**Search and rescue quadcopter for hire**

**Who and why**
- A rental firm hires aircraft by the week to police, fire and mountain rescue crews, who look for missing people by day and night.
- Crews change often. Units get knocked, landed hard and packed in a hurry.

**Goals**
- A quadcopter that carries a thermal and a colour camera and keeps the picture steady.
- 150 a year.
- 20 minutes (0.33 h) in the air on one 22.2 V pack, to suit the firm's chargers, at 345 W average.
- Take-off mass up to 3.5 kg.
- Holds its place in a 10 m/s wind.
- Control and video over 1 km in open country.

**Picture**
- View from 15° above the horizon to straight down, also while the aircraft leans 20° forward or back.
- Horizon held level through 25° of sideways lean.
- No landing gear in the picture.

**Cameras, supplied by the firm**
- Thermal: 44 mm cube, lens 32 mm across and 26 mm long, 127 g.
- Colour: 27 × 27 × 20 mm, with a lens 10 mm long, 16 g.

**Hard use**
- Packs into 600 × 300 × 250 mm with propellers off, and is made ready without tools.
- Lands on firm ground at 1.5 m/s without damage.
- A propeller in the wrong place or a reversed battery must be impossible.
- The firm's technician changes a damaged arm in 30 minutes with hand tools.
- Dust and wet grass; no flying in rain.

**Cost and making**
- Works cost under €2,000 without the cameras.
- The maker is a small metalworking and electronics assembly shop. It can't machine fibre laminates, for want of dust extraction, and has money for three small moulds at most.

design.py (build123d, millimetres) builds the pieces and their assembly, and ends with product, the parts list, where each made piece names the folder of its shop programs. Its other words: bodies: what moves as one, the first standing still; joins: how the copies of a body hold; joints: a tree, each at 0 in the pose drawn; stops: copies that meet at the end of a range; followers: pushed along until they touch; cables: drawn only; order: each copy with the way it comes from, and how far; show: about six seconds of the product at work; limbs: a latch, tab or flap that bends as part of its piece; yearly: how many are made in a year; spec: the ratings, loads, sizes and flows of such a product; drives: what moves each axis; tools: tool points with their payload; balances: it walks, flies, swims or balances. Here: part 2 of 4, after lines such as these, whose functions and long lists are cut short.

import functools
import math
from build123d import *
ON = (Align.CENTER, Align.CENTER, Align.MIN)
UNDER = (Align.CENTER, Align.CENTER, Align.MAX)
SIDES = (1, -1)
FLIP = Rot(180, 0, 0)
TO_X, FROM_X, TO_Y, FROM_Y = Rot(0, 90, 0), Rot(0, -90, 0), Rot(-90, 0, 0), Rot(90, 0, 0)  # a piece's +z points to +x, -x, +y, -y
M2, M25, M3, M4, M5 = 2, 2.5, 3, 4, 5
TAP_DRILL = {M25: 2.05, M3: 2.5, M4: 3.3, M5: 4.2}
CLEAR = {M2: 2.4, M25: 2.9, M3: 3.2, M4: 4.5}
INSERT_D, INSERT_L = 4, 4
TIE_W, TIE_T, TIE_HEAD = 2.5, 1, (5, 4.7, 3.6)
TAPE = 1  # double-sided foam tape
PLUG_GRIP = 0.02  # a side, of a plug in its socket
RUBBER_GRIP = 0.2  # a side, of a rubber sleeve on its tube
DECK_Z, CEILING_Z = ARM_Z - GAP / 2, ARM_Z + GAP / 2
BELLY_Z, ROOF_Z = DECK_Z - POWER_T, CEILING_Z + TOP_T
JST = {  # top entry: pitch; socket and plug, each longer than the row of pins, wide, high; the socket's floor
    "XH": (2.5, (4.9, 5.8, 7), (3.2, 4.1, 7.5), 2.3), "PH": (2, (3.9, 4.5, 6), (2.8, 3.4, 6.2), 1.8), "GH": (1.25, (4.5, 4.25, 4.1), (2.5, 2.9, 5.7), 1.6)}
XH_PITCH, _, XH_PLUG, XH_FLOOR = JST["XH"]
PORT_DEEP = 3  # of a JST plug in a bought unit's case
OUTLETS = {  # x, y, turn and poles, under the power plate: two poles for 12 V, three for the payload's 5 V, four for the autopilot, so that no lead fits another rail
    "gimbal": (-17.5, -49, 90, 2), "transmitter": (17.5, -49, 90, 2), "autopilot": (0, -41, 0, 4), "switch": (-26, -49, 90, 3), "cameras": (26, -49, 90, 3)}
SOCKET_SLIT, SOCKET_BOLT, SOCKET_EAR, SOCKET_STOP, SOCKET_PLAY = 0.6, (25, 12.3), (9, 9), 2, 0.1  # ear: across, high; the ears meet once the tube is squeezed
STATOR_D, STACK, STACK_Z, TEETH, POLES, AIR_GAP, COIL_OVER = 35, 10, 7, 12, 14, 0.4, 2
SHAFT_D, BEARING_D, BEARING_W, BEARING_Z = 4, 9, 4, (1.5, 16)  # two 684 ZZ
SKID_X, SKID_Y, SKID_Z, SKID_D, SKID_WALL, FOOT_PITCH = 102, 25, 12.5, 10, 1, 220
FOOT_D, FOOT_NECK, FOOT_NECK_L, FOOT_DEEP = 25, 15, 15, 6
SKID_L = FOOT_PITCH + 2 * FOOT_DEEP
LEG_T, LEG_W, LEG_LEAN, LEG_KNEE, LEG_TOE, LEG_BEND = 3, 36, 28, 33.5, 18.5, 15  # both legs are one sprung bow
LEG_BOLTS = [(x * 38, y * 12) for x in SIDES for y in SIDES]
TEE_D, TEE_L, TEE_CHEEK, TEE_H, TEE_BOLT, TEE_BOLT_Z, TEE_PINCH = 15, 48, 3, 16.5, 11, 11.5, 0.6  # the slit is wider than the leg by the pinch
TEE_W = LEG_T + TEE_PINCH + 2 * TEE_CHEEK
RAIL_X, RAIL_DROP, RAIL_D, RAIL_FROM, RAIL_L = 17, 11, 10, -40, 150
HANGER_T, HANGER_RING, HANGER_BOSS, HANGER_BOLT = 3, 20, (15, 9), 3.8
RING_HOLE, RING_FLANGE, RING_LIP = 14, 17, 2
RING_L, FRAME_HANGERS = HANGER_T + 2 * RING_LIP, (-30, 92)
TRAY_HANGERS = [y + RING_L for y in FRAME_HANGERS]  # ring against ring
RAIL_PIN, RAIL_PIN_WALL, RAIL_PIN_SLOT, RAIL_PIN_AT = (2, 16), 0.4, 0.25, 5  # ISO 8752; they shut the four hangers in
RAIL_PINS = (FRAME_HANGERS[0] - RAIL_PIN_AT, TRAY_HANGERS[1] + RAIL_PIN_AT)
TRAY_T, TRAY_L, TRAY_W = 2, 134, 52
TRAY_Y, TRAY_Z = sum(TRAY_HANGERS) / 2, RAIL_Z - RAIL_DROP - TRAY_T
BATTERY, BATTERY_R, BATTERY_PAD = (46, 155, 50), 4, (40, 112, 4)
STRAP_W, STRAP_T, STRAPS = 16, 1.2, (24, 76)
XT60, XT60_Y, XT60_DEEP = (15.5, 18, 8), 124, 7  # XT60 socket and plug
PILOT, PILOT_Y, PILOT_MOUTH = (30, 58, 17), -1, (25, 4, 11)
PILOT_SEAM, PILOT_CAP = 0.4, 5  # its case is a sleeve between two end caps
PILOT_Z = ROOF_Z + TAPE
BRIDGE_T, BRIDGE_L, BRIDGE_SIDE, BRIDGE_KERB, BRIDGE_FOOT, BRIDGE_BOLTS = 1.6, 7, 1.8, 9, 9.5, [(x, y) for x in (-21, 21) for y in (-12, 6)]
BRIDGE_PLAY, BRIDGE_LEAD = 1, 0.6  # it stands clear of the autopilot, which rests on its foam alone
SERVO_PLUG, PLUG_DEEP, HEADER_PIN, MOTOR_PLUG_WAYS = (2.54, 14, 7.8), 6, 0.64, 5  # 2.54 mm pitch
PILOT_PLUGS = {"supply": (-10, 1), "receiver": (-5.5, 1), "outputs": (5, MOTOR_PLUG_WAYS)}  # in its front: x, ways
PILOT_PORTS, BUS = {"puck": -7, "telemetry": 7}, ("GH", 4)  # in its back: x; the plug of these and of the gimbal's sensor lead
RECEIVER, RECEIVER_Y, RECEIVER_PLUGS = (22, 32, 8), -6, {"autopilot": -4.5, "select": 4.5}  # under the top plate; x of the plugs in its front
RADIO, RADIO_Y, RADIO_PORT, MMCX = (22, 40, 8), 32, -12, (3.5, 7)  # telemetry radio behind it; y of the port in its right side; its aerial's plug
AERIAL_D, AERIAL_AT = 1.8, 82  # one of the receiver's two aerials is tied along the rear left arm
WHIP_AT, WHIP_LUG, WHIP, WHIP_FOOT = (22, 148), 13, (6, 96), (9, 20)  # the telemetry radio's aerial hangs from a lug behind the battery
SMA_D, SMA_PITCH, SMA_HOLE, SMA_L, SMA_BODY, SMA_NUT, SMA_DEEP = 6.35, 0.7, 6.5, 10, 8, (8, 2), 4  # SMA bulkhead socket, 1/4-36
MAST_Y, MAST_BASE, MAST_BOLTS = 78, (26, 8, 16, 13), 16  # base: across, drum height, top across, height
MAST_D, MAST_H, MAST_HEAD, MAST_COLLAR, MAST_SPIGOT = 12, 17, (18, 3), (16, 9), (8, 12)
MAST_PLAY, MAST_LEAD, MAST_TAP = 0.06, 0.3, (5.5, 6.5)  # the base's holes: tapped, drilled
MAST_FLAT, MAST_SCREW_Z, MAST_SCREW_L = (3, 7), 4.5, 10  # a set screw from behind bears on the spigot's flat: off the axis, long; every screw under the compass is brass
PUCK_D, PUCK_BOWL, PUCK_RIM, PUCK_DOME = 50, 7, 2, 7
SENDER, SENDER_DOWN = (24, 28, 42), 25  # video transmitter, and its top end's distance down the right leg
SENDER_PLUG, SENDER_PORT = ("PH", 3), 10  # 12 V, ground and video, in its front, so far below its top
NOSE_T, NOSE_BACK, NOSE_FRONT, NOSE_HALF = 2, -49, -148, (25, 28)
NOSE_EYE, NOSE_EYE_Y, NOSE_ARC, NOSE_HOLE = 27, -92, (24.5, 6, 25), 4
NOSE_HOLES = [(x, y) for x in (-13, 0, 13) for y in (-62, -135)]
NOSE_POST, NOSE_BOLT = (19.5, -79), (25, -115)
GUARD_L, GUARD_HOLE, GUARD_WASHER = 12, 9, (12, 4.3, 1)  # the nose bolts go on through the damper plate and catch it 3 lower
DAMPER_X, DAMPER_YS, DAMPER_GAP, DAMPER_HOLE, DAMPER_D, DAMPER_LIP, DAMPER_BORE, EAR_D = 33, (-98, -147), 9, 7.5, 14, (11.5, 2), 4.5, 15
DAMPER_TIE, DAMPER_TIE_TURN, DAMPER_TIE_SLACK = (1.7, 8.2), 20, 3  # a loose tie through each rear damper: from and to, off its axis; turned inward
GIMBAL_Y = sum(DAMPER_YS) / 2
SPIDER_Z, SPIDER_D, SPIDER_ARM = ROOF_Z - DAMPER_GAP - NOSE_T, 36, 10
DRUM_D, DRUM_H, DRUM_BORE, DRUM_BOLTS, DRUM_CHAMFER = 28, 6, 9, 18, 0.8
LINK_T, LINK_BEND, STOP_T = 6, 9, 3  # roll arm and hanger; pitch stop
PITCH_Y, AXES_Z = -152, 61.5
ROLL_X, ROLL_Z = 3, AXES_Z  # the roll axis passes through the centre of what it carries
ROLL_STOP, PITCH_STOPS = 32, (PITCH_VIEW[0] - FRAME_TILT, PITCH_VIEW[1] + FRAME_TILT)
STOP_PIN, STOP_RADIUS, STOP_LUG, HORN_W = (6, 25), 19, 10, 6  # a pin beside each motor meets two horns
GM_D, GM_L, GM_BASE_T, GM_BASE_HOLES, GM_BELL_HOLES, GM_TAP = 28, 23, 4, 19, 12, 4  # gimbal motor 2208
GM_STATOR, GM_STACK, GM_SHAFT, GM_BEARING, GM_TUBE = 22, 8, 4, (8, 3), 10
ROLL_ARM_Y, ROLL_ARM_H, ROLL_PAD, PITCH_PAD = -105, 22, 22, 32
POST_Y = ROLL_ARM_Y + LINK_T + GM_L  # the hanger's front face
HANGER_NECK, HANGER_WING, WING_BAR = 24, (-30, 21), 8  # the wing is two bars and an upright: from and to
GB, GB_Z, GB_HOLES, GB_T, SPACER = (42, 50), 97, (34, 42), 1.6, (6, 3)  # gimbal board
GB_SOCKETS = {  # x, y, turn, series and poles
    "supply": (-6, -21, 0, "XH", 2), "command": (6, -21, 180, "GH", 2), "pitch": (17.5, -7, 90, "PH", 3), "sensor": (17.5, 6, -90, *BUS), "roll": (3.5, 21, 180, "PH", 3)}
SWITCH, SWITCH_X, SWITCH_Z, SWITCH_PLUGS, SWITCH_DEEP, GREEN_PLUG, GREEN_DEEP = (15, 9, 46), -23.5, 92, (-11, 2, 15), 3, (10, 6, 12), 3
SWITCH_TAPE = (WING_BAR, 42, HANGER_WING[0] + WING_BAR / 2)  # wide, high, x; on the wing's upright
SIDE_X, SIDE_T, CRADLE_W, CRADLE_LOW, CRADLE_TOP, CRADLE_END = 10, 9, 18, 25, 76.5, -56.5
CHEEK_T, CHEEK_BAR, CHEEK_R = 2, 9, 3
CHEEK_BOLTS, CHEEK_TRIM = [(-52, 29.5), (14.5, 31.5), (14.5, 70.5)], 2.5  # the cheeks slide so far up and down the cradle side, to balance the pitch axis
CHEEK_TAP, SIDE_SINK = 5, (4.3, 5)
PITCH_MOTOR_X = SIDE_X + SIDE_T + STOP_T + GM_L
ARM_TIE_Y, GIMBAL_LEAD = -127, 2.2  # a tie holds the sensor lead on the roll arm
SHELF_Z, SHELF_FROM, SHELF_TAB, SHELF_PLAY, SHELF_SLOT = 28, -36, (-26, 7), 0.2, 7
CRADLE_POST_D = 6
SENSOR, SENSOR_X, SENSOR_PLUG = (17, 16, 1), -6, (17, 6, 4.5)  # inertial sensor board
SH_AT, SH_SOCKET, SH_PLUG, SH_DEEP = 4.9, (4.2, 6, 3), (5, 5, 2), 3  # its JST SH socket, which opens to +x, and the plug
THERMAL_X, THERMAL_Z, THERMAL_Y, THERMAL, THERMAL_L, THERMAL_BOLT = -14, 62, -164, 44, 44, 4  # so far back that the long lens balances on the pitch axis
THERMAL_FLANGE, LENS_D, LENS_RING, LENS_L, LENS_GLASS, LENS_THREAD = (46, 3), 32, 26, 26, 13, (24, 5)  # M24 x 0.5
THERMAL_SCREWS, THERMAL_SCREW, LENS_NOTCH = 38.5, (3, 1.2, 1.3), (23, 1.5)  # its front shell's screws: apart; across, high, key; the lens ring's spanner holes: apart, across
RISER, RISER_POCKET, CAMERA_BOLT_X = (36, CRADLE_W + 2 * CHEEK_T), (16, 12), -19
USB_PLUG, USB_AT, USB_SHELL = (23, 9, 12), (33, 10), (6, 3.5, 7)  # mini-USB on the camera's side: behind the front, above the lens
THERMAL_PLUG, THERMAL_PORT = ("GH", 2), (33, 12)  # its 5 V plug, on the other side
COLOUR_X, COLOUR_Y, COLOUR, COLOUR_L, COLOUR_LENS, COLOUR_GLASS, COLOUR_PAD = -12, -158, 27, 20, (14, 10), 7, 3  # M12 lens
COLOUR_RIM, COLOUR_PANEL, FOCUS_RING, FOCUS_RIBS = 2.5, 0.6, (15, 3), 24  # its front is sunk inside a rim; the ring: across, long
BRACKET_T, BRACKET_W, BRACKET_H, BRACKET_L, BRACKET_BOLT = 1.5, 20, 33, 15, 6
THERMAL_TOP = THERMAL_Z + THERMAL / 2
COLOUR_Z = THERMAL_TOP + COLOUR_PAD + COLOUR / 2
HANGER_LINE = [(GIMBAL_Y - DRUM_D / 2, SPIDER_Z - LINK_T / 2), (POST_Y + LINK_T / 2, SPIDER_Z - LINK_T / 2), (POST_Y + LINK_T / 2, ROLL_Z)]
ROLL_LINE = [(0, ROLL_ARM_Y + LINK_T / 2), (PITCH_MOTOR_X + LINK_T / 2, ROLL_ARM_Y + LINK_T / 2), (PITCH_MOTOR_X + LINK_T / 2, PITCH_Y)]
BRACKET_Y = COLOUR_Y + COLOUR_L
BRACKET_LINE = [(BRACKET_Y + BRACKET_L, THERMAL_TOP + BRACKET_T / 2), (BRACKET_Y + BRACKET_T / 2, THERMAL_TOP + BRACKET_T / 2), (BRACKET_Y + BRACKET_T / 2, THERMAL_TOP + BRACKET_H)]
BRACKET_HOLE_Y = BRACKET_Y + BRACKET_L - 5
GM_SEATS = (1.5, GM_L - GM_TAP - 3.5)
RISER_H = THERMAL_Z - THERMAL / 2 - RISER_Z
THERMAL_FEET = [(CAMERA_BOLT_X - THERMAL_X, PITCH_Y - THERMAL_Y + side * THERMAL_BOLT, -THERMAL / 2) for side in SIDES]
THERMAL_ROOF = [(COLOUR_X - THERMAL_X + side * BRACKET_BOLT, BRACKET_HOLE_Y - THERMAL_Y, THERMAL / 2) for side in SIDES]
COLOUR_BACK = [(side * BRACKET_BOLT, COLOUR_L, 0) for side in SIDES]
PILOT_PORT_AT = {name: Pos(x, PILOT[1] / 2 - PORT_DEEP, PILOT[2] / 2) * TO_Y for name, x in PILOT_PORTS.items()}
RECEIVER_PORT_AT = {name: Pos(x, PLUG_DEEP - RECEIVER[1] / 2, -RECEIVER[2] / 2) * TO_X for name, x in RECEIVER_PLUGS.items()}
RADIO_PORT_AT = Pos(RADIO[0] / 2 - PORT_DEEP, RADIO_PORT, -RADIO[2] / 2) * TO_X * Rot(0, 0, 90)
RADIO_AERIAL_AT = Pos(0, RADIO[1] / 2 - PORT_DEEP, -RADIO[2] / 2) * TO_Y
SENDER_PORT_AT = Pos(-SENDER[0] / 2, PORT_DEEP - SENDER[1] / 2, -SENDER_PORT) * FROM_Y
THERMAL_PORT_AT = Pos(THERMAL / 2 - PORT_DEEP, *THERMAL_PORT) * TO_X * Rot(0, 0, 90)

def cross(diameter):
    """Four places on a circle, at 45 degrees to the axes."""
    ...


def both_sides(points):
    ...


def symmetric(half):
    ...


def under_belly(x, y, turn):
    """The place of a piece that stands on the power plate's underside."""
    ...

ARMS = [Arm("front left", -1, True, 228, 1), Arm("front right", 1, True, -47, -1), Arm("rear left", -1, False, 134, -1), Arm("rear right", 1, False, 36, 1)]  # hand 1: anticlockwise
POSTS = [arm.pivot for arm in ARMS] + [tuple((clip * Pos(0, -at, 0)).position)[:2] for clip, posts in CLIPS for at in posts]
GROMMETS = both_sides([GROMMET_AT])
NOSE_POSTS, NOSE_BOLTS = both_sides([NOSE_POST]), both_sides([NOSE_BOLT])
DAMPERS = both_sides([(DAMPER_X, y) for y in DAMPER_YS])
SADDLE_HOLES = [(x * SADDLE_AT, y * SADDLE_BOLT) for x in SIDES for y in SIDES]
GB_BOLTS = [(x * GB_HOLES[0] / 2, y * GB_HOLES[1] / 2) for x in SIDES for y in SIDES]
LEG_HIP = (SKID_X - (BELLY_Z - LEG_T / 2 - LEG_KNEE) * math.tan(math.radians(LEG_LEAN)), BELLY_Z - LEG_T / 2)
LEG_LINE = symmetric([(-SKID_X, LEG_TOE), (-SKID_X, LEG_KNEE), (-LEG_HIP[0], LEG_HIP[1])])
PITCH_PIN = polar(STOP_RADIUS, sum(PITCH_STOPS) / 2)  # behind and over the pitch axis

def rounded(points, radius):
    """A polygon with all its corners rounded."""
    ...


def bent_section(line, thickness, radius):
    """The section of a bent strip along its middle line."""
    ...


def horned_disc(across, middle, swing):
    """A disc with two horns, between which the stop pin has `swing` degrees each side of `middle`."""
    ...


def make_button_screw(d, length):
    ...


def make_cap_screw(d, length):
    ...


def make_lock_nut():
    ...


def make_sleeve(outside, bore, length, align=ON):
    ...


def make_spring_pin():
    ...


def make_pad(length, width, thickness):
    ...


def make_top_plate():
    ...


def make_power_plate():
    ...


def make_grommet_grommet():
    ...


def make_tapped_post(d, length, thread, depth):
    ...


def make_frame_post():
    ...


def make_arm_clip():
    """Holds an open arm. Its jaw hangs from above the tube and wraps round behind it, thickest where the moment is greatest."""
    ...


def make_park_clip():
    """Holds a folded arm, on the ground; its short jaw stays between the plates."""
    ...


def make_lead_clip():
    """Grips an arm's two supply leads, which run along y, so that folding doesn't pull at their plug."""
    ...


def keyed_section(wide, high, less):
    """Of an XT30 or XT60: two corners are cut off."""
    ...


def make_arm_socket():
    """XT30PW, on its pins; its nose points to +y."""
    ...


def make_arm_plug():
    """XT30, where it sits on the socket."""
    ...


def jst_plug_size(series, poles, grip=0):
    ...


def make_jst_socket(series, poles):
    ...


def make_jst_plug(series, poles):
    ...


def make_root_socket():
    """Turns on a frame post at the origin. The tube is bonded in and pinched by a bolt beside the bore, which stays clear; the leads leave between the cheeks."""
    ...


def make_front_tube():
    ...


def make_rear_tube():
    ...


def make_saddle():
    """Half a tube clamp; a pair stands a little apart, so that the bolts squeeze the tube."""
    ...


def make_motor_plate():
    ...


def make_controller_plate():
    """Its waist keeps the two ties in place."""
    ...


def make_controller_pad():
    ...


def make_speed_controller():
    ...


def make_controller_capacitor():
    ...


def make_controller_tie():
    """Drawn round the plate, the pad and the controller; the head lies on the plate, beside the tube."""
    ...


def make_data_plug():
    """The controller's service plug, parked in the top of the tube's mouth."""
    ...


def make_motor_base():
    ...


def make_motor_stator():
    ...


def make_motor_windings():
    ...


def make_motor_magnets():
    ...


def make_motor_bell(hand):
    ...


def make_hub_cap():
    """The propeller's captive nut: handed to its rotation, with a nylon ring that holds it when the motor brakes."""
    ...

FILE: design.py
# ---------------------------------------------------------------- landing gear
def make_leg_bow():
    """Both legs in one spring. It takes most of a landing's moment; the power plate bends with it, and so has no ceramic chip near it."""
    section = Plane.XZ * bent_section(LEG_LINE, LEG_T, LEG_BEND)
    with BuildPart() as bow:
        extrude(section, amount=LEG_W / 2, both=True)
        fillet(bow.edges().filter_by(Axis.X).group_by(Axis.Z)[0], 2)
        with Locations(*[(x, y, BELLY_Z) for x, y in LEG_BOLTS]):
            Hole(CLEAR[M3] / 2, LEG_T)
        with Locations(*[(x, y, SKID_Z + TEE_BOLT_Z) for x, y in both_sides([(SKID_X, side * TEE_BOLT) for side in SIDES])]):
            Cylinder(CLEAR[M3] / 2, 2 * LEG_T, rotation=(0, 90, 0), mode=Mode.SUBTRACT)
    return bow.part


def make_skid_tee():
    """A slit sleeve, drawn before tightening; two bolts draw its cheeks onto the leg and pinch the skid."""
    with BuildPart() as tee:
        Box(TEE_W, LEG_W, TEE_H, align=ON)
        fillet(tee.edges().filter_by(Axis.X).group_by(Axis.Z)[-1], 4)
        Cylinder(TEE_D / 2, TEE_L, rotation=(90, 0, 0))
        chamfer(tee.faces().filter_by(Axis.Y).sort_by(Axis.Y)[0].edges() + tee.faces().filter_by(Axis.Y).sort_by(Axis.Y)[-1].edges(), 0.8)
        Cylinder(SKID_D / 2, TEE_L, rotation=(90, 0, 0), mode=Mode.SUBTRACT)
        Box(LEG_T + TEE_PINCH, TEE_L, TEE_H, align=ON, mode=Mode.SUBTRACT)
        with Locations(*[(0, side * TEE_BOLT, TEE_BOLT_Z) for side in SIDES]):
            Cylinder(CLEAR[M3] / 2, TEE_D, rotation=(0, 90, 0), mode=Mode.SUBTRACT)
    return tee.part


def make_skid():
    return make_sleeve(SKID_D, SKID_D - 2 * SKID_WALL, SKID_L)


def make_foot():
    """A ball about the origin; its neck points to +z."""
    r = FOOT_D / 2
    shoulder = (FOOT_NECK / 2, math.sqrt(r**2 - (FOOT_NECK / 2) ** 2))
    with BuildPart() as foot:
        with BuildSketch(Plane.XZ):
            with BuildLine():
                ThreePointArc((0, -r), (r, 0), shoulder)
                Polyline(shoulder, (FOOT_NECK / 2 - 0.5, FOOT_NECK_L), (SKID_D / 2 + 0.5, FOOT_NECK_L), (SKID_D / 2 - RUBBER_GRIP, FOOT_NECK_L - 1), (SKID_D / 2 - RUBBER_GRIP, -FOOT_DEEP), (0, -FOOT_DEEP), (0, -r))
            make_face()
        revolve(axis=Axis.Z)
    return foot.part


# ---------------------------------------------------------------- battery
def make_rail():
    with BuildPart() as rail:
        Cylinder(RAIL_D / 2, RAIL_L, align=ON)
        Hole(RAIL_D / 2 - SKID_WALL)
        with Locations(*[(0, 0, y - RAIL_FROM) for y in RAIL_PINS]):
            Cylinder(RAIL_PIN[0] / 2, 2 * RAIL_D, rotation=(0, 90, 0), mode=Mode.SUBTRACT)
    return rail.part


def make_rail_hanger():
    """Its seat is z = 0; two rubber-lined eyes hang below."""
    with BuildPart() as hanger:
        with BuildSketch(Plane.XZ):
            with Locations((0, -RAIL_DROP)):
                SlotCenterToCenter(2 * RAIL_X, HANGER_RING)
            Rectangle(2 * RAIL_X + HANGER_RING, RAIL_DROP, align=(Align.CENTER, Align.MAX))
            with Locations(*[(side * RAIL_X, -RAIL_DROP) for side in SIDES]):
                Circle(RING_HOLE / 2, mode=Mode.SUBTRACT)
        extrude(amount=HANGER_T / 2, both=True)
        with BuildSketch():
            RectangleRounded(*HANGER_BOSS, 3)
        extrude(amount=-RAIL_DROP)
        with GridLocations(2 * HANGER_BOLT, 0, 2, 1):
            Hole(INSERT_D / 2, INSERT_L + 2)
    return hanger.part


def make_rail_ring():
    with BuildPart() as ring:
        Cylinder(RING_FLANGE / 2, RING_L)
        fillet(ring.edges().filter_by(GeomType.CIRCLE), RING_LIP * 0.7)
        Cylinder(RING_FLANGE, HANGER_T, mode=Mode.SUBTRACT)
        Cylinder(RING_HOLE / 2, HANGER_T)
        Hole(RAIL_D / 2 - RUBBER_GRIP)
    return ring.part


def make_battery_tray():
    with BuildPart() as tray:
        with BuildSketch() as outline:
            Rectangle(TRAY_W, TRAY_L)
            with Locations(*both_sides([(TRAY_W / 2, y - TRAY_Y) for y in STRAPS])):
                Rectangle(TRAY_W - BATTERY[0], STRAP_W + 4, mode=Mode.SUBTRACT)
            fillet(outline.vertices(), 1.2)
            with Locations(*both_sides([(HANGER_BOLT, y - TRAY_Y) for y in TRAY_HANGERS])):
                Circle(CLEAR[M3] / 2, mode=Mode.SUBTRACT)
        extrude(amount=TRAY_T)
    return tray.part


def make_battery_pad():
    return make_pad(*BATTERY_PAD)


def make_battery():
    with BuildPart() as battery:
        Box(*BATTERY, align=UNDER)
        fillet(battery.edges(), BATTERY_R)
    return battery.part


def make_battery_strap():
    """Hook-and-loop strap round the pack and the tray, whose top is z = 0."""
    high = TRAY_T + BATTERY_PAD[2] + BATTERY[2]
    with BuildPart() as strap:
        with BuildSketch(Plane.XZ):
            for grow, mode in ((STRAP_T, Mode.ADD), (0, Mode.SUBTRACT)):
                with BuildSketch(mode=Mode.PRIVATE) as ring:
                    with Locations((0, -high / 2)):
                        Rectangle(BATTERY[0] + 2 * grow, high + 2 * grow)
                    fillet(ring.vertices().group_by(Axis.Y)[0], BATTERY_R + grow)
                    if grow:
                        fillet(ring.vertices().group_by(Axis.Y)[-1], grow)
                add(ring.sketch_local, mode=mode)
        extrude(amount=STRAP_W / 2, both=True)
    return strap.part


def make_battery_socket():
    with BuildPart() as socket:
        Box(*XT60)
        with BuildSketch(Plane.XZ.offset(-XT60[1] / 2)):
            Polygon(*keyed_section(XT60[0], XT60[2], 1), align=None)
        extrude(amount=XT60_DEEP, mode=Mode.SUBTRACT)
    return socket.part


def make_battery_plug():
    with BuildPart() as plug:
        with BuildSketch(Plane.XZ):
            Polygon(*keyed_section(XT60[0], XT60[2], 1 - PLUG_GRIP), align=None)
        extrude(amount=XT60_DEEP)
        with BuildSketch(Plane.XZ):
            Polygon(*keyed_section(XT60[0], XT60[2], 0), align=None)
        extrude(amount=-XT60[1] / 2)
    return plug.part


# ---------------------------------------------------------------- autopilot and radios
def make_servo_port(ways=1):
    """The room that a servo plug takes in a case, round its pins; the floor is y = 0, the mouth lies to -y."""
    pitch, _, high = SERVO_PLUG
    with BuildPart(mode=Mode.PRIVATE) as port:
        with BuildSketch(Plane.XZ):
            Rectangle(ways * pitch, high - 2 * PLUG_GRIP)
            with GridLocations(pitch, pitch, ways, 3):
                Rectangle(HEADER_PIN, HEADER_PIN, mode=Mode.SUBTRACT)
        extrude(amount=PLUG_DEEP)
    return port.part


def make_autopilot():
    wide, deep, high = PILOT_MOUTH
    ports = [Pos(x, deep - PILOT[1] / 2 + PLUG_DEEP, PILOT[2] / 2) * make_servo_port(ways) for x, ways in PILOT_PLUGS.values()]
    with BuildPart() as pilot:
        Box(*PILOT, align=ON)
        fillet(pilot.edges().filter_by(Axis.Y).group_by(Axis.Z)[-1], 1.5)
        with BuildSketch(*[Plane.XZ.offset(side * (PILOT[1] / 2 - PILOT_CAP)) for side in SIDES]):
            with Locations((0, PILOT[2] / 2)):
                Rectangle(PILOT[0] + 2, PILOT[2] + 2)
                RectangleRounded(PILOT[0] - 2 * PILOT_SEAM, PILOT[2] - 2 * PILOT_SEAM, 1.1, mode=Mode.SUBTRACT)
        extrude(amount=PILOT_SEAM / 2, both=True, mode=Mode.SUBTRACT)
        with BuildSketch(Plane.XZ.offset(PILOT[1] / 2)):
            with Locations((0, PILOT[2] / 2)):
                RectangleRounded(wide, high, 1)
        extrude(amount=-deep, mode=Mode.SUBTRACT)
        add(ports, mode=Mode.SUBTRACT)
        with Locations(*PILOT_PORT_AT.values()):
            Box(*jst_plug_size(*BUS, PLUG_GRIP), align=ON, mode=Mode.SUBTRACT)
    return pilot.part


def make_autopilot_tape():
    return make_pad(PILOT[0] - 2, PILOT[1] - 4, TAPE)


def make_autopilot_bridge():
    """A guard hoop over the autopilot's front, on two screwed feet with kerbs; it touches the case nowhere."""
    front, back = PILOT_Y - PILOT[1] / 2, BRIDGE_BOLTS[-1][1] + 4.5
    inside, high = PILOT[0] / 2 + BRIDGE_PLAY, TAPE + PILOT[2] + BRIDGE_PLAY
    outside = inside + BRIDGE_SIDE
    with BuildPart() as bridge:
        with BuildSketch(Plane.XZ.offset(-front)) as hoop:
            Rectangle(2 * outside, high + BRIDGE_T, align=(Align.CENTER, Align.MIN))
            fillet(hoop.vertices().group_by(Axis.Y)[-1], 1.5)
        extrude(amount=-BRIDGE_L)
        with BuildSketch(Plane.YZ):
            Polygon((front, 0), (back, 0), (back, BRIDGE_KERB / 2), (front + BRIDGE_L, BRIDGE_KERB), (front, BRIDGE_KERB), align=None)
        extrude(amount=outside, both=True)
        with BuildSketch():
            add(rounded(symmetric([(outside + BRIDGE_SIDE, front), (inside + BRIDGE_FOOT, front + 2 * BRIDGE_L), (inside + BRIDGE_FOOT, back)]), 1))
            with Locations(*BRIDGE_BOLTS):
                Circle(CLEAR[M3] / 2, mode=Mode.SUBTRACT)
        extrude(amount=BRIDGE_T)
        with BuildSketch(Plane.XZ):
            Polygon(*symmetric([(inside + BRIDGE_LEAD, 0), (inside, BRIDGE_LEAD), (inside, high)]), align=None)
        extrude(amount=PILOT[1], both=True, mode=Mode.SUBTRACT)
    return bridge.part


def make_servo_plug(ways=1):
    """Its inner end is y = 0; the leads leave to -y."""
    pitch, long, high = SERVO_PLUG
    with BuildPart() as plug:
        Box(ways * pitch, long, high, align=(Align.CENTER, Align.MAX, Align.CENTER))
        with BuildSketch(Plane.XZ.offset(long)):
            with GridLocations(pitch, pitch, ways, 3):
                Rectangle(1.7, 1.7)
        extrude(amount=-1, mode=Mode.SUBTRACT)
        with BuildSketch(Plane.XZ):
            with GridLocations(pitch, pitch, ways, 3):
                Rectangle(HEADER_PIN - 2 * PLUG_GRIP, HEADER_PIN - 2 * PLUG_GRIP)
        extrude(amount=PLUG_DEEP + 1, mode=Mode.SUBTRACT)
    return plug.part


def make_radio_case(size):
    with BuildPart(mode=Mode.PRIVATE) as case:
        Box(*size, align=UNDER)
        fillet(case.edges().filter_by(Axis.Z), 2)
        chamfer(case.edges().group_by(Axis.Z)[0], 0.8)
    return case.part


def make_receiver():
    case, port = make_radio_case(RECEIVER), make_servo_port()
    with BuildPart() as receiver:
        add(case)
        with Locations(*RECEIVER_PORT_AT.values()):
            add(port, mode=Mode.SUBTRACT)
    return receiver.part


def make_telemetry_radio():
    case = make_radio_case(RADIO)
    with BuildPart() as radio:
        add(case)
        with Locations(RADIO_PORT_AT):
            Box(*jst_plug_size(*BUS, PLUG_GRIP), align=ON, mode=Mode.SUBTRACT)
        with Locations(RADIO_AERIAL_AT):
            Cylinder(MMCX[0] / 2 - PLUG_GRIP, PORT_DEEP, align=ON, mode=Mode.SUBTRACT)
    return radio.part


def make_aerial_plug():
    with BuildPart() as plug:
        Cylinder(MMCX[0] / 2, MMCX[1], align=ON)
        chamfer(plug.edges().filter_by(GeomType.CIRCLE), 0.4)
    return plug.part


def make_aerial_socket():
    """Right-angle SMA bulkhead socket; its body stands on z = 0, and its lead comes from -y."""
    with BuildPart() as socket:
        Box(SMA_BODY, SMA_BODY, SMA_BODY, align=ON)
        Cylinder(SMA_D / 2, SMA_L, align=UNDER)
        with Locations((0, 0, SMA_BODY / 2)):
            Cylinder(AERIAL_D, SMA_BODY, rotation=(90, 0, 0), align=ON)
    return socket.part


def make_aerial_nut():
    with BuildPart() as nut:
        with BuildSketch():
            RegularPolygon(SMA_NUT[0] / 2, 6, major_radius=False)
            Circle(SMA_D / 2, mode=Mode.SUBTRACT)
        extrude(amount=SMA_NUT[1])
    return nut.part


def make_telemetry_aerial():
    with BuildPart() as whip:
        Cylinder(WHIP[0] / 2, WHIP[1], align=ON)
        fillet(whip.edges().sort_by(Axis.Z)[-1], WHIP[0] / 3)
        Cylinder(WHIP_FOOT[0] / 2, WHIP_FOOT[1], align=ON)
        Cylinder(SMA_D / 2, SMA_DEEP, align=ON, mode=Mode.SUBTRACT)
    return whip.part


def make_mast_base():
    across, drum, top, high = MAST_BASE
    with BuildPart() as base:
        with BuildSketch(Plane.XZ):
            Polygon((0, 0), (across / 2, 0), (across / 2, drum), (top / 2, high), (0, high), align=None)
        revolve(axis=Axis.Z)
        with Locations((0, 0, high)):
            CounterSinkHole(MAST_SPIGOT[0] / 2, MAST_SPIGOT[0] / 2 + MAST_LEAD, counter_sink_angle=90)
        with Locations((0, 0, MAST_SCREW_Z)):
            Cylinder(M3 / 2, across, rotation=(-90, 0, 0), align=ON, mode=Mode.SUBTRACT)
        with Locations(*cross(MAST_BOLTS)):
            Cylinder(M25 / 2, MAST_TAP[0], align=ON, mode=Mode.SUBTRACT)
            Cylinder(TAP_DRILL[M25] / 2, MAST_TAP[1], align=ON, mode=Mode.SUBTRACT)
    return base.part


def make_mast():
    """Its flat looks to the tail, and so sets the compass straight."""
    with BuildPart() as mast:
        Cylinder((MAST_SPIGOT[0] - MAST_PLAY) / 2, MAST_SPIGOT[1], align=UNDER)
        chamfer(mast.edges().sort_by(Axis.Z)[0], MAST_LEAD)
        with Locations((0, MAST_FLAT[0], -MAST_SPIGOT[1])):
            Box(MAST_D, MAST_D, MAST_FLAT[1], align=(Align.CENTER, Align.MIN, Align.MIN), mode=Mode.SUBTRACT)
        Cylinder(MAST_D / 2, MAST_H, align=ON)
        Cylinder(MAST_COLLAR[0] / 2, MAST_COLLAR[1], align=ON)
        with Locations((0, 0, MAST_H)):
            Cylinder(MAST_HEAD[0] / 2, MAST_HEAD[1], align=UNDER)
    return mast.part


def make_puck_bowl():
    with BuildPart() as bowl:
        with BuildSketch(Plane.XZ):
            with BuildLine():
                Polyline((PUCK_D / 2, PUCK_BOWL), (0, PUCK_BOWL), (0, 0), (MAST_HEAD[0] / 2 + 1, 0))
                RadiusArc((MAST_HEAD[0] / 2 + 1, 0), (PUCK_D / 2, PUCK_BOWL), -PUCK_D * 0.7)
            make_face()
        revolve(axis=Axis.Z)
        with BuildSketch(Plane.XZ.offset(PUCK_D / 2 - 10)):
            with Locations((0, PUCK_BOWL - 2.8)):
                Circle(2.6)  # the lead's strain relief
        extrude(amount=11)
    return bowl.part


def make_puck_dome():
    with BuildPart() as dome:
        with BuildSketch(Plane.XZ):
            with BuildLine():
                Polyline((0, PUCK_RIM + PUCK_DOME), (0, 0), (PUCK_D / 2, 0), (PUCK_D / 2, PUCK_RIM))
                TangentArc((0, PUCK_RIM + PUCK_DOME), (PUCK_D / 2, PUCK_RIM), tangent=(1, 0))
            make_face()
        revolve(axis=Axis.Z)
    return dome.part


def make_video_transmitter():
    """In its sleeve; the face x = 0 lies on the leg, and its stub aerial points to the tail."""
    with BuildPart() as sender:
        Box(*SENDER, align=(Align.MAX, Align.CENTER, Align.MAX))
        fillet(sender.edges(), 3)
        with Locations((-SENDER[0] / 2, SENDER[1] / 2, -10)):
            Cylinder(4, 40, rotation=(-90, 0, 0), align=ON)
        with Locations(SENDER_PORT_AT):
            Box(*jst_plug_size(*SENDER_PLUG, PLUG_GRIP), align=ON, mode=Mode.SUBTRACT)
    return sender.part


# ---------------------------------------------------------------- gimbal
def make_nose_plate():
    arc, wide, spread = NOSE_ARC
    with BuildPart() as plate:
        with BuildSketch():
            add(rounded(symmetric([(NOSE_HALF[1], NOSE_FRONT), (NOSE_HALF[1] + 1, NOSE_BOLT[1]), (NOSE_HALF[0], NOSE_BACK)]), 4))
            for x, y in DAMPERS:
                with Locations((x, y)):
                    SlotCenterPoint((-x * 0.15, (GIMBAL_Y - y) * 0.12), (0, 0), EAR_D)
            with Locations(*DAMPERS):
                Circle(DAMPER_HOLE / 2, mode=Mode.SUBTRACT)
            with Locations((0, NOSE_EYE_Y)):
                Circle(NOSE_EYE / 2, mode=Mode.SUBTRACT)
                SlotArc(CenterArc((0, 0), arc, -90 - spread, 2 * spread, mode=Mode.PRIVATE), wide, mode=Mode.SUBTRACT)
            with Locations(*NOSE_HOLES):
                Circle(NOSE_HOLE / 2, mode=Mode.SUBTRACT)
            with Locations(*NOSE_POSTS, *NOSE_BOLTS):
                Circle(CLEAR[M3] / 2, mode=Mode.SUBTRACT)
        extrude(amount=NOSE_T)
    return plate.part


def make_damper():
    """Two bellows ribs between two lips; z = 0 is the lower plate's top."""
    neck, (lip, lip_t) = DAMPER_HOLE / 2, DAMPER_LIP
    with BuildPart() as damper:
        with BuildSketch(Plane.XZ):
            with Locations((0, DAMPER_GAP / 2)):
                Rectangle(2 * neck, DAMPER_GAP + 2 * NOSE_T)
                with GridLocations(0, DAMPER_GAP / 2 + 0.2, 1, 2):
                    RectangleRounded(DAMPER_D, DAMPER_GAP / 2 - 0.2, 2)
                with GridLocations(0, DAMPER_GAP + 2 * NOSE_T + lip_t, 1, 2):
                    RectangleRounded(lip, lip_t, 0.8)
            split(bisect_by=Plane.YZ.offset(DAMPER_BORE / 2))
        revolve(axis=Axis.Z)
    return damper.part


def make_damper_tie():
    """Hangs on the damper's upper lip, z = 0, round both plates' ears."""
    (near, far), high = DAMPER_TIE, DAMPER_GAP + 2 * (NOSE_T + DAMPER_LIP[1]) + DAMPER_TIE_SLACK
    with BuildPart() as tie:
        with BuildSketch(Plane.XZ):
            with Locations(((near + far) / 2, -high / 2)):
                RectangleRounded(far - near + 2 * TIE_T, high + 2 * TIE_T, 1.5 * TIE_T)
                RectangleRounded(far - near, high, TIE_T / 2, mode=Mode.SUBTRACT)
        extrude(amount=TIE_W / 2, both=True)
        with Locations((far, 0, -TIE_T)):
            Box(*TIE_HEAD, align=(Align.MIN, Align.CENTER, Align.MIN))
    return tie.part


def make_damper_plate():
    ears, guards = ([(x, y - GIMBAL_Y) for x, y in places] for places in (DAMPERS, NOSE_BOLTS))
    with BuildPart() as plate:
        with BuildSketch():
            Circle(SPIDER_D / 2)
            for ear in ears[:2]:
                SlotCenterPoint((0, 0), ear, SPIDER_ARM)
            SlotCenterPoint((0, guards[0][1]), guards[0], EAR_D)
            with Locations(*guards):
                Circle(GUARD_HOLE / 2, mode=Mode.SUBTRACT)
            with Locations(*ears):
                Circle(EAR_D / 2)
                Circle(DAMPER_HOLE / 2, mode=Mode.SUBTRACT)
            Circle(DRUM_BORE / 2, mode=Mode.SUBTRACT)
            with Locations(*cross(DRUM_BOLTS)):
                Circle(CLEAR[M3] / 2, mode=Mode.SUBTRACT)
        extrude(amount=NOSE_T)
    return plate.part


def make_gimbal_hub():
    with BuildPart() as hub:
        Cylinder(DRUM_D / 2, DRUM_H, align=ON)
        chamfer(hub.edges().sort_by(Axis.Z)[-1], DRUM_CHAMFER)
        Hole(DRUM_BORE / 2)
        with Locations(*cross(DRUM_BOLTS)):
            Hole(M3 / 2)
    return hub.part


def make_gimbal_hanger():
    """From under the hub, back and down to the roll motor; its wing carries the gimbal board and the video switch."""
    left, right = HANGER_WING
    section = Plane.YZ * bent_section([(GIMBAL_Y, HANGER_LINE[0][1]), *HANGER_LINE[1:]], LINK_T, LINK_BEND)
    with BuildPart() as hanger:
        extrude(section, amount=HANGER_NECK / 2, both=True)
        with BuildSketch(Plane.XY.offset(SPIDER_Z)):
            with Locations((0, GIMBAL_Y)):
                Circle(DRUM_D / 2)
        extrude(amount=-LINK_T)
        with Locations((0, GIMBAL_Y, SPIDER_Z)):
            Hole(DRUM_BORE / 2, LINK_T)
            with Locations(*cross(DRUM_BOLTS)):
                Hole(CLEAR[M3] / 2, LINK_T)
        back = Plane.XZ.offset(-POST_Y - LINK_T)
        with BuildSketch(back):
            with Locations(((left + right) / 2, GB_Z)), GridLocations(0, GB_HOLES[1], 1, 2):
                SlotOverall(right - left, WING_BAR)
            with Locations((left + WING_BAR / 2, GB_Z)):
                Rectangle(WING_BAR, GB_HOLES[1])
            with Locations((ROLL_X, ROLL_Z)):
                Circle(GM_D / 2)
                SlotCenterPoint((0, -STOP_RADIUS / 2), (0, -STOP_RADIUS), STOP_LUG)
        extrude(amount=LINK_T)
        with BuildSketch(back):
            with Locations((0, GB_Z)), Locations(*GB_BOLTS):
                Circle(M3 / 2)
            with Locations((ROLL_X, ROLL_Z)):
                Circle(3.5)
                with Locations((0, -STOP_RADIUS)):
                    Circle(CLEAR[M3] / 2)
                with Locations(*cross(GM_BASE_HOLES)):
                    Circle(CLEAR[M25] / 2)
        extrude(amount=LINK_T, mode=Mode.SUBTRACT)
    return hanger.part

def make_roll_arm():
    """About the pitch axis' height. Its horns meet the roll stop; its lug carries the pitch stop."""
    section, horns = bent_section(ROLL_LINE, LINK_T, LINK_BEND), horned_disc(ROLL_PAD, -90, ROLL_STOP)
    back, right = Plane.XZ.offset(-ROLL_ARM_Y - LINK_T), Plane.YZ.offset(PITCH_MOTOR_X)
    roll_axis, pitch_axis = (ROLL_X, ROLL_Z - AXES_Z), (PITCH_Y, 0)
    with BuildPart() as arm:
        extrude(section, amount=ROLL_ARM_H / 2, both=True)
        with BuildSketch(back):
            with Locations(roll_axis):
                add(horns)
        extrude(amount=LINK_T)
        with BuildSketch(right):
            with Locations(pitch_axis):
                Circle(PITCH_PAD / 2)
                SlotCenterPoint((PITCH_PIN[0] / 2, PITCH_PIN[1] / 2), PITCH_PIN, STOP_LUG)
        extrude(amount=LINK_T)
        for plane, at, holes, screw, eye in ((back, roll_axis, GM_BELL_HOLES, M2, 4.5), (right, pitch_axis, GM_BASE_HOLES, M25, 7)):
            with BuildSketch(plane):
                with Locations(at):
                    Circle(eye / 2)
                    with Locations(*cross(holes)):
                        Circle(CLEAR[screw] / 2)
            extrude(amount=LINK_T, mode=Mode.SUBTRACT)
        with Locations((PITCH_MOTOR_X, PITCH_Y + PITCH_PIN[0], PITCH_PIN[1])):
            Cylinder(CLEAR[M3] / 2, LINK_T, rotation=(0, 90, 0), align=ON, mode=Mode.SUBTRACT)
    return arm.part


def make_roll_arm_tie():
    """Round the roll arm's side, whose middle is the origin, and the lead on its outer face; the head lies on top."""
    with BuildPart() as tie:
        with BuildSketch(Plane.XZ):
            RectangleRounded(LINK_T + 2 * TIE_T, ROLL_ARM_H + 2 * TIE_T, TIE_T)
            with Locations((LINK_T / 2, 0)):
                SlotOverall(2 * (GIMBAL_LEAD + TIE_T), GIMBAL_LEAD + 2 * TIE_T)
                SlotOverall(2 * GIMBAL_LEAD, GIMBAL_LEAD, mode=Mode.SUBTRACT)
            Rectangle(LINK_T, ROLL_ARM_H, mode=Mode.SUBTRACT)
        extrude(amount=TIE_W / 2, both=True)
        with Locations((0, 0, ROLL_ARM_H / 2)):
            Box(*TIE_HEAD, align=ON)
    return tie.part


def make_pitch_stop():
    """Clamped between the pitch motor's bell and the cradle; its horns open to +x."""
    horns = horned_disc(ROLL_PAD, 0, (PITCH_STOPS[1] - PITCH_STOPS[0]) / 2)
    with BuildPart() as stop:
        with BuildSketch():
            add(horns)
            with Locations(*cross(GM_BELL_HOLES)):
                Circle(CLEAR[M2] / 2, mode=Mode.SUBTRACT)
        extrude(amount=STOP_T)
    return stop.part


def make_gimbal_motor_base():
    with BuildPart() as base:
        Cylinder(GM_D / 2, GM_BASE_T, align=ON)
        chamfer(base.edges().sort_by(Axis.Z)[0], 0.5)
        Cylinder(GM_TUBE / 2, GM_SEATS[1] + GM_BEARING[1], align=ON)
        Hole(GM_BEARING[0] / 2 - 0.6)
        Cylinder(GM_BEARING[0] / 2, GM_SEATS[0] + GM_BEARING[1], align=ON, mode=Mode.SUBTRACT)
        with Locations((0, 0, GM_SEATS[1])):
            Cylinder(GM_BEARING[0] / 2, GM_BEARING[1], align=ON, mode=Mode.SUBTRACT)
        with Locations(*cross(GM_BASE_HOLES)):
            Cylinder(M25 / 2, GM_BASE_T, align=ON, mode=Mode.SUBTRACT)
    return base.part


def make_gimbal_motor_stator():
    with BuildPart() as stator:
        with Locations((0, 0, GM_L / 2)):
            Cylinder(GM_STATOR / 2, GM_STACK)
            Cylinder(GM_STATOR / 2 - 1, GM_STACK + 2 * COIL_OVER)
            with PolarLocations(GM_STATOR / 2, TEETH):
                Box(9, 0.9, GM_L, mode=Mode.SUBTRACT)
        Hole(GM_TUBE / 2)
    return stator.part


def make_gimbal_motor_bell():
    r, shaft, bore, low, web = GM_D / 2, GM_SHAFT / 2 - 0.02, GM_STATOR / 2 + AIR_GAP, GM_BASE_T + 0.6, GM_L - GM_TAP
    with BuildPart() as bell:
        with BuildSketch(Plane.XZ):
            Polygon((1.2, 0.5), (2.7, 0.5), (2.7, GM_SEATS[0] - 0.05), (shaft, GM_SEATS[0] - 0.05), (shaft, web - 0.45), (2.7, web - 0.45), (2.7, web), (bore, web), (bore, low), (r, low),
                    (r, GM_L - 10), (r - 0.4, GM_L - 9.6), (r, GM_L - 9.2), (r, GM_L - 0.8), (r - 0.8, GM_L), (1.2, GM_L), align=None)
        revolve(axis=Axis.Z)
        with Locations(*[(x, y, GM_L) for x, y in cross(GM_BELL_HOLES)]):
            Hole(M2 / 2, GM_TAP)
    return bell.part


def make_cradle_side():
    """Carries the cradle on the pitch motor's bell; about the pitch axis, its inner face at x = 0."""
    with BuildPart() as side:
        with BuildSketch(Plane.YZ):
            with Locations((0, (CRADLE_LOW + CRADLE_TOP) / 2 - AXES_Z)):
                Rectangle(CRADLE_W, CRADLE_TOP - CRADLE_LOW)
        extrude(amount=SIDE_T)
        with Locations(Plane.YZ.reverse()):
            with Locations(*cross(GM_BELL_HOLES)):
                CounterBoreHole(CLEAR[M2] / 2, SIDE_SINK[0] / 2, SIDE_SINK[1])
        with Locations(*[(x - SIDE_X, 0, z - AXES_Z) for x, z in CHEEK_BOLTS[1:]]):
            Cylinder(TAP_DRILL[M25] / 2, CRADLE_W, rotation=(90, 0, 0), mode=Mode.SUBTRACT)
            with GridLocations(0, CRADLE_W - CHEEK_TAP, 1, 2):
                Cylinder(M25 / 2, CHEEK_TAP, rotation=(90, 0, 0), mode=Mode.SUBTRACT)
    return side.part


def make_cradle_cheek():
    right = SIDE_X + SIDE_T
    with BuildPart() as cheek:
        with BuildSketch():
            add(rounded([(CRADLE_END, CRADLE_LOW), (right, CRADLE_LOW), (right, CRADLE_TOP), (SIDE_X, CRADLE_TOP), (SIDE_X, CRADLE_LOW + CHEEK_BAR), (CRADLE_END, CRADLE_LOW + CHEEK_BAR)], CHEEK_R))
            with Locations((sum(SHELF_TAB) / 2, SHELF_Z + (CHEEK_T - SHELF_PLAY) / 2)):
                Rectangle(SHELF_TAB[1] - SHELF_TAB[0] + SHELF_PLAY, CHEEK_T + SHELF_PLAY, mode=Mode.SUBTRACT)
            with Locations(CHEEK_BOLTS[0]):
                Circle(CLEAR[M25] / 2, mode=Mode.SUBTRACT)
            with Locations(*CHEEK_BOLTS[1:]):
                SlotCenterToCenter(2 * CHEEK_TRIM, CLEAR[M25], rotation=90, mode=Mode.SUBTRACT)
        extrude(amount=CHEEK_T)
    return cheek.part


def make_cradle_post():
    return make_tapped_post(CRADLE_POST_D, CRADLE_W, M25, CHEEK_TAP)


def make_camera_shelf():
    """The camera screws draw its tabs up in the cheeks and the riser down on them; its slots let the cameras slide sideways, to balance the roll axis."""
    with BuildPart() as shelf:
        with BuildSketch():
            with Locations(((SHELF_FROM + SIDE_X) / 2, 0)):
                Rectangle(SIDE_X - SHELF_FROM - 2 * SHELF_PLAY, CRADLE_W - 2 * SHELF_PLAY)
            with Locations((sum(SHELF_TAB) / 2, 0)):
                Rectangle(SHELF_TAB[1] - SHELF_TAB[0], CRADLE_W + 2 * CHEEK_T)
            with Locations(*[(CAMERA_BOLT_X, side * THERMAL_BOLT) for side in SIDES]):
                SlotOverall(SHELF_SLOT, CLEAR[M2], mode=Mode.SUBTRACT)
        extrude(amount=CHEEK_T)
    return shelf.part


def make_camera_riser():
    """Lies across both cheeks."""
    with BuildPart() as riser:
        with BuildSketch():
            RectangleRounded(*RISER, 2)
            with Locations(((RISER[0] - RISER_POCKET[0]) / 2 - 3, 0)):
                RectangleRounded(*RISER_POCKET, 1.5, mode=Mode.SUBTRACT)
            with Locations(*[(CAMERA_BOLT_X - THERMAL_X, side * THERMAL_BOLT) for side in SIDES]):
                Circle(CLEAR[M2] / 2, mode=Mode.SUBTRACT)
        extrude(amount=RISER_H)
    return riser.part


def make_thermal_camera():
    """About its lens axis, which runs along y; the body's front is y = 0."""
    with BuildPart() as camera:
        with BuildSketch(Plane.XZ):
            RectangleRounded(THERMAL, THERMAL, 2)
        extrude(amount=-THERMAL_L)
        with BuildSketch(Plane.XZ):
            Circle(THERMAL_FLANGE[0] / 2 + 2)
            Rectangle(THERMAL_FLANGE[0], THERMAL, mode=Mode.INTERSECT)
        extrude(amount=THERMAL_FLANGE[1])
        with BuildSketch(Plane.XZ):
            with GridLocations(THERMAL_SCREWS, THERMAL_SCREWS, 2, 2):
                Circle(THERMAL_SCREW[0] / 2)
                RegularPolygon(THERMAL_SCREW[2] / 2, 6, major_radius=False, mode=Mode.SUBTRACT)
        extrude(amount=THERMAL_SCREW[1])
        with BuildSketch(*[Plane.XZ.offset(-y) for y in (12, 24)]):
            RectangleRounded(THERMAL + 2, THERMAL + 2, 2)
            RectangleRounded(THERMAL - 1, THERMAL - 1, 1.5, mode=Mode.SUBTRACT)  # the seams of its three shells
        extrude(amount=0.6, mode=Mode.SUBTRACT)
        with BuildSketch(Plane.XZ.offset(THERMAL_FLANGE[1])):
            Circle(LENS_THREAD[0] / 2)
        extrude(amount=-LENS_THREAD[1] - 1, mode=Mode.SUBTRACT)
        with Locations(*THERMAL_FEET, *THERMAL_ROOF):
            Cylinder(M2 / 2, 10, mode=Mode.SUBTRACT)
        with Locations((-THERMAL / 2, USB_AT[0], USB_AT[1])):
            Box(2 * USB_SHELL[0], *USB_SHELL[1:], mode=Mode.SUBTRACT)
        with Locations(THERMAL_PORT_AT):
            Box(*jst_plug_size(*THERMAL_PLUG, PLUG_GRIP), align=ON, mode=Mode.SUBTRACT)
    return camera.part


def make_thermal_lens():
    length = LENS_L - THERMAL_FLANGE[1]
    with BuildPart() as barrel:
        with BuildSketch(Plane.XZ):
            Polygon((0, 0), (LENS_D / 2 + 2, 0), (LENS_D / 2 + 2, 2), (LENS_D / 2, 2.5), (LENS_D / 2, length - 0.6), (LENS_D / 2 - 0.6, length), (LENS_RING / 2 + 1, length), (LENS_RING / 2 + 1, length - 1),
                    (LENS_RING / 2, length - 1), (LENS_RING / 2, length - 0.3), (LENS_RING / 2 - 3, length - 0.3), (LENS_GLASS / 2, length - 3), (LENS_GLASS / 2, length - 5), (0, length - 5), align=None)
        revolve(axis=Axis.Z)
        Cylinder(LENS_THREAD[0] / 2, LENS_THREAD[1], align=UNDER)
        with Locations((0, 0, length)), PolarLocations(LENS_NOTCH[0] / 2, 2, 45):
            Hole(LENS_NOTCH[1] / 2, LENS_NOTCH[1])
    return barrel.part


def make_lens_glass(across):
    with BuildPart() as glass:
        with BuildSketch(Plane.XZ):
            with BuildLine():
                Polyline((0, across / 4), (0, 0), (across / 2, 0), (across / 2, across / 8))
                TangentArc((0, across / 4), (across / 2, across / 8), tangent=(1, 0))
            make_face()
        revolve(axis=Axis.Z)
    return glass.part


def make_camera_plug():
    """Mini-USB; its shell enters the face x = 0."""
    with BuildPart() as plug:
        Box(*USB_PLUG, align=(Align.MAX, Align.CENTER, Align.CENTER))
        fillet(plug.edges().filter_by(Axis.X), 1.5)
        Box(USB_SHELL[0], USB_SHELL[1] + 2 * PLUG_GRIP, USB_SHELL[2], align=(Align.MIN, Align.CENTER, Align.CENTER))
        with Locations((-USB_PLUG[0], 0, 0)):
            Cone(3, 2.2, 4, rotation=(0, -90, 0), align=ON)
    return plug.part


def make_colour_camera():
    across, long = COLOUR_LENS
    with BuildPart() as camera:
        with BuildSketch(Plane.XZ):
            RectangleRounded(COLOUR, COLOUR, 2)
        extrude(amount=-COLOUR_L)
        chamfer(camera.faces().sort_by(Axis.Y)[0].edges(), 1)
        with BuildSketch(Plane.XZ):
            RectangleRounded(COLOUR - 2 * COLOUR_RIM, COLOUR - 2 * COLOUR_RIM, 1.5)
            Circle(across / 2 + 3, mode=Mode.SUBTRACT)
        extrude(amount=-COLOUR_PANEL, mode=Mode.SUBTRACT)
        Cone(across / 2 + 3, across / 2 + 1.5, 3, rotation=(90, 0, 0), align=ON)
        Cylinder(across / 2, long, rotation=(90, 0, 0), align=ON)
        with BuildSketch(Plane.XZ.offset(long - 1)):
            Circle(FOCUS_RING[0] / 2)
            with PolarLocations(FOCUS_RING[0] / 2, FOCUS_RIBS):
                Rectangle(0.6, 0.8, mode=Mode.SUBTRACT)
        extrude(amount=-FOCUS_RING[1])
        with Locations((0, -long, 0)):
            Cone(across / 2 - 1.2, COLOUR_GLASS / 2, 1.2, rotation=(-90, 0, 0), align=ON, mode=Mode.SUBTRACT)
            Cylinder(COLOUR_GLASS / 2, 2.5, rotation=(-90, 0, 0), align=ON, mode=Mode.SUBTRACT)
        with Locations(*COLOUR_BACK):
            Cylinder(M2 / 2, 10, rotation=(90, 0, 0), mode=Mode.SUBTRACT)
    return camera.part


def make_camera_pad():
    return make_pad(BRACKET_W, COLOUR_L - 2, COLOUR_PAD)


def make_camera_bracket():
    section = Plane.YZ * bent_section(BRACKET_LINE, BRACKET_T, BRACKET_T)
    with BuildPart() as bracket:
        extrude(section, amount=BRACKET_W / 2, both=True)
        fillet(bracket.edges().filter_by(Axis.Y).group_by(Axis.Z)[-1] + bracket.edges().filter_by(Axis.Z).group_by(Axis.Y)[-1], 2)
        with Locations(*[(side * BRACKET_BOLT, BRACKET_HOLE_Y, THERMAL_TOP + BRACKET_T) for side in SIDES]):
            Hole(CLEAR[M2] / 2, BRACKET_T)
        with BuildSketch(Plane.XZ.offset(-BRACKET_Y)):
            with Locations(*[(side * BRACKET_BOLT, COLOUR_Z) for side in SIDES]):
                Circle(CLEAR[M2] / 2)
            SlotCenterPoint((0, THERMAL_TOP + BRACKET_H), (0, COLOUR_Z + 8), 6)  # the camera's lead
        extrude(amount=-BRACKET_T, mode=Mode.SUBTRACT)
    return bracket.part


def make_gimbal_board():
    with BuildPart() as board:
        with BuildSketch():
            RectangleRounded(*GB, 3)
            with Locations(*GB_BOLTS):
                Circle(CLEAR[M3] / 2, mode=Mode.SUBTRACT)
        extrude(amount=GB_T)
    return board.part


def make_sensor_board():
    return make_pad(*SENSOR)


def make_sensor_socket():
    """Its mouth is x = 0."""
    with BuildPart() as socket:
        Box(*SH_SOCKET, align=(Align.MAX, Align.CENTER, Align.MIN))
        with Locations((0, 0, SH_SOCKET[2] / 2)):
            Box(2 * SH_DEEP, SH_PLUG[1] - 2 * PLUG_GRIP, SH_PLUG[2], mode=Mode.SUBTRACT)
    return socket.part


def make_plug_body(size):
    with BuildPart() as plug:
        Box(*size, align=ON)
        chamfer(plug.edges().group_by(Axis.Z)[-1], 0.6)
    return plug.part


def make_switch_tape():
    return make_pad(*SWITCH_TAPE[:2], TAPE)


def make_video_switch():
    with BuildPart() as switch:
        Box(*SWITCH)
        fillet(switch.edges().filter_by(Axis.Y), 1)
        with Locations(*[(-SWITCH[0] / 2, 0, z) for z in SWITCH_PLUGS]):
            Box(2 * SWITCH_DEEP, 2 * (SERVO_PLUG[0] - PLUG_GRIP), SERVO_PLUG[2], mode=Mode.SUBTRACT)
        with Locations((1, 0, SWITCH[2] / 2)):
            Box(GREEN_PLUG[0] - 2 * PLUG_GRIP, GREEN_PLUG[1], 2 * GREEN_DEEP, mode=Mode.SUBTRACT)
    return switch.part


# ---------------------------------------------------------------- where things stand
TEES = [Pos(0, SKID_Y, 0) * Rot(0, 0, turn) * Pos(SKID_X, 0, SKID_Z) for turn in (0, 180)]
HANGERS = [Pos(0, y, BELLY_Z) for y in FRAME_HANGERS] + [Pos(0, y, TRAY_Z + TRAY_T) * FLIP for y in TRAY_HANGERS]
SADDLE_BOLTS = [Pos(x, y) * Rot(0 if x > 0 else 180, 0, 0) for x, y in SADDLE_HOLES]  # the inner pair has its heads below, clear of the controller
AERIAL_TIE = ARMS[2].root * Pos(AERIAL_AT, 0, 0) * Rot(30, 0, 0)
ROLL_MOTOR = Pos(ROLL_X, POST_Y, ROLL_Z) * FROM_Y
PITCH_MOTOR = Pos(PITCH_MOTOR_X, PITCH_Y, AXES_Z) * FROM_X
GIMBAL_MOTORS = [ROLL_MOTOR, PITCH_MOTOR]
STOP_PINS = [Pos(0, 0, -STOP_RADIUS) * ROLL_MOTOR, Pos(0, *PITCH_PIN) * PITCH_MOTOR]
OUTLET_AT = {name: under_belly(*place) for name, (*place, _) in OUTLETS.items()}
POLE_WORDS = {2: "Two", 3: "Three", 4: "Four"}
TWO_POLE, THREE_POLE, FOUR_POLE = ([OUTLET_AT[name] for name, (*_, poles) in OUTLETS.items() if poles == n] for n in POLE_WORDS)
SENSOR_MOUTH = Pos(SENSOR_X + SH_AT + 2.6, PITCH_Y, SHELF_Z - SENSOR[2]) * FLIP
SUPPLY_X, RECEIVER_X, OUTPUT_X = (x for x, _ in PILOT_PLUGS.values())
OUTPUTS = [OUTPUT_X + (k - MOTOR_PLUG_WAYS // 2) * SERVO_PLUG[0] for k in range(MOTOR_PLUG_WAYS)]
PILOT_AT, RECEIVER_AT, RADIO_AT = Pos(0, PILOT_Y, PILOT_Z), Pos(0, RECEIVER_Y, CEILING_Z), Pos(0, RADIO_Y, CEILING_Z)
GIMBAL_BOARD = Pos(0, POST_Y + LINK_T + SPACER[1], GB_Z) * TO_Y
GB_SOCKET_AT = {name: GIMBAL_BOARD * Pos(x, y, GB_T) * Rot(0, 0, turn) for name, (x, y, turn, *_) in GB_SOCKETS.items()}
GB_PLUG_AT = {name: GB_SOCKET_AT[name] * Pos(0, 0, JST[series][3]) for name, (*_, series, _) in GB_SOCKETS.items()}
BUS_PLUG_AT = [*[PILOT_AT * port for port in PILOT_PORT_AT.values()], RADIO_AT * RADIO_PORT_AT, GB_PLUG_AT["sensor"]]
ARM_TIE = Pos(PITCH_MOTOR_X + LINK_T / 2, ARM_TIE_Y, AXES_Z)
SWITCH_AT = Pos(SWITCH_X, POST_Y - TAPE - SWITCH[1] / 2, SWITCH_Z)
THERMAL_AT = Pos(THERMAL_X, THERMAL_Y, THERMAL_Z)
COLOUR_AT = Pos(COLOUR_X, COLOUR_Y, COLOUR_Z)
SENDER_AT = Pos(LEG_HIP[0], SKID_Y, LEG_HIP[1]) * Rot(0, -LEG_LEAN, 0) * Pos(-LEG_T / 2, 0, -SENDER_DOWN)
PILOT_PLUG_Y = PILOT_Y - PILOT[1] / 2 + PILOT_MOUTH[1] + PLUG_DEEP
CHEEK_FACES = [(PITCH_Y - CRADLE_W / 2 - CHEEK_T, FROM_Y), (PITCH_Y + CRADLE_W / 2 + CHEEK_T, TO_Y)]

if __name__ == "__main__":
    m3x6, m3x10, m3x14, m3x30 = (make_button_screw(M3, length) for length in (6, 10, 14, 30))
    m3x5, m25x6, m25x10 = make_button_screw(M3, 5), make_button_screw(M25, 6), make_button_screw(M25, 10)
    m2x5, m2x10, m2x16 = (make_cap_screw(M2, length) for length in (5, 10, 16))
    nose_screw, nose_bolt, nut = make_cap_screw(M3, 8), make_cap_screw(M3, 25), make_lock_nut()
    arm_socket, arm_plug, servo_plug, rail_pin, stop_pin = make_arm_socket(), make_arm_plug(), make_servo_plug(), make_spring_pin(), make_sleeve(STOP_PIN[0], M3, STOP_PIN[1])
    post, clip, park_clip, lead_clip, socket, saddle = make_frame_post(), make_arm_clip(), make_park_clip(), make_lead_clip(), make_root_socket(), make_saddle()
    front_tube, rear_tube, motor_plate, controller_plate = make_front_tube(), make_rear_tube(), make_motor_plate(), make_controller_plate()
    controller_pad, controller, can, tie, data_plug = make_controller_pad(), make_speed_controller(), make_controller_capacitor(), make_controller_tie(), make_data_plug()
    base, stator, windings, magnets = make_motor_base(), make_motor_stator(), make_motor_windings(), make_motor_magnets()
    bell, left_bell, bearing, cap = make_motor_bell(1), make_motor_bell(-1), make_sleeve(BEARING_D, SHAFT_D, BEARING_W), make_hub_cap()
    tee, skid, foot = make_skid_tee(), make_skid(), make_foot()
    rail, hanger, ring, insert, strap = make_rail(), make_rail_hanger(), make_rail_ring(), make_sleeve(INSERT_D, M3, INSERT_L, UNDER), make_battery_strap()
    grommet, damper, cheek, spacer, switch_plug = make_grommet_grommet(), make_damper(), make_cradle_cheek(), make_sleeve(SPACER[0], CLEAR[M3], SPACER[1]), make_servo_plug(2)
    gm_base, gm_stator, gm_bell, gm_bearing = make_gimbal_motor_base(), make_gimbal_motor_stator(), make_gimbal_motor_bell(), make_sleeve(GM_BEARING[0], GM_SHAFT, GM_BEARING[1])
    assembly = Compound(children=[
        Pos(0, 0, BELLY_Z) * make_power_plate(),  # Power plate-1
        Pos(0, 0, CEILING_Z) * make_top_plate(),  # Top plate-1
        *[Pos(x, y, DECK_Z) * post for x, y in POSTS + NOSE_POSTS],  # Frame post
        *[Pos(x, y, BELLY_Z) * FLIP * m3x6 for x, y in POSTS + NOSE_POSTS],  # Belly screw
        *[Pos(x, y, ROOF_Z) * m3x6 for x, y in POSTS],  # Roof screw
        *[arm.open_clip * clip for arm in ARMS],  # Arm clip
        *[arm.fold_clip * park_clip for arm in ARMS],  # Park clip
        *[Pos(x, y, DECK_Z) * grommet for x, y in GROMMETS],  # Grommet
        *[arm.outlet * arm_socket for arm in ARMS],  # Arm socket
        *[arm.outlet * arm_plug for arm in ARMS],  # Arm plug
        *[arm.lead_clip * lead_clip for arm in ARMS],  # Lead clip
        *[place * make_jst_socket("XH", 2) for place in TWO_POLE],  # Two-pole socket
        *[place * Pos(0, 0, XH_FLOOR) * make_jst_plug("XH", 2) for place in TWO_POLE],  # Two-pole plug
        *[place * make_jst_socket("XH", 3) for place in THREE_POLE],  # Three-pole socket
        *[place * Pos(0, 0, XH_FLOOR) * make_jst_plug("XH", 3) for place in THREE_POLE],  # Three-pole plug
        *[place * make_jst_socket("XH", 4) for place in FOUR_POLE],  # Four-pole socket
        *[place * Pos(0, 0, XH_FLOOR) * make_jst_plug("XH", 4) for place in FOUR_POLE],  # Four-pole plug
        *[arm.socket * socket for arm in ARMS],  # Root socket
        *[arm.socket * Pos(*SOCKET_BOLT, SOCKET_EAR[1] / 2) * m3x14 for arm in ARMS],  # Socket bolt
        *[arm.socket * Pos(*SOCKET_BOLT, -SOCKET_EAR[1] / 2) * FLIP * nut for arm in ARMS],  # Socket nut
        *[arm.root * front_tube for arm in ARMS if arm.front],  # Front tube
        *[arm.root * rear_tube for arm in ARMS if not arm.front],  # Rear tube
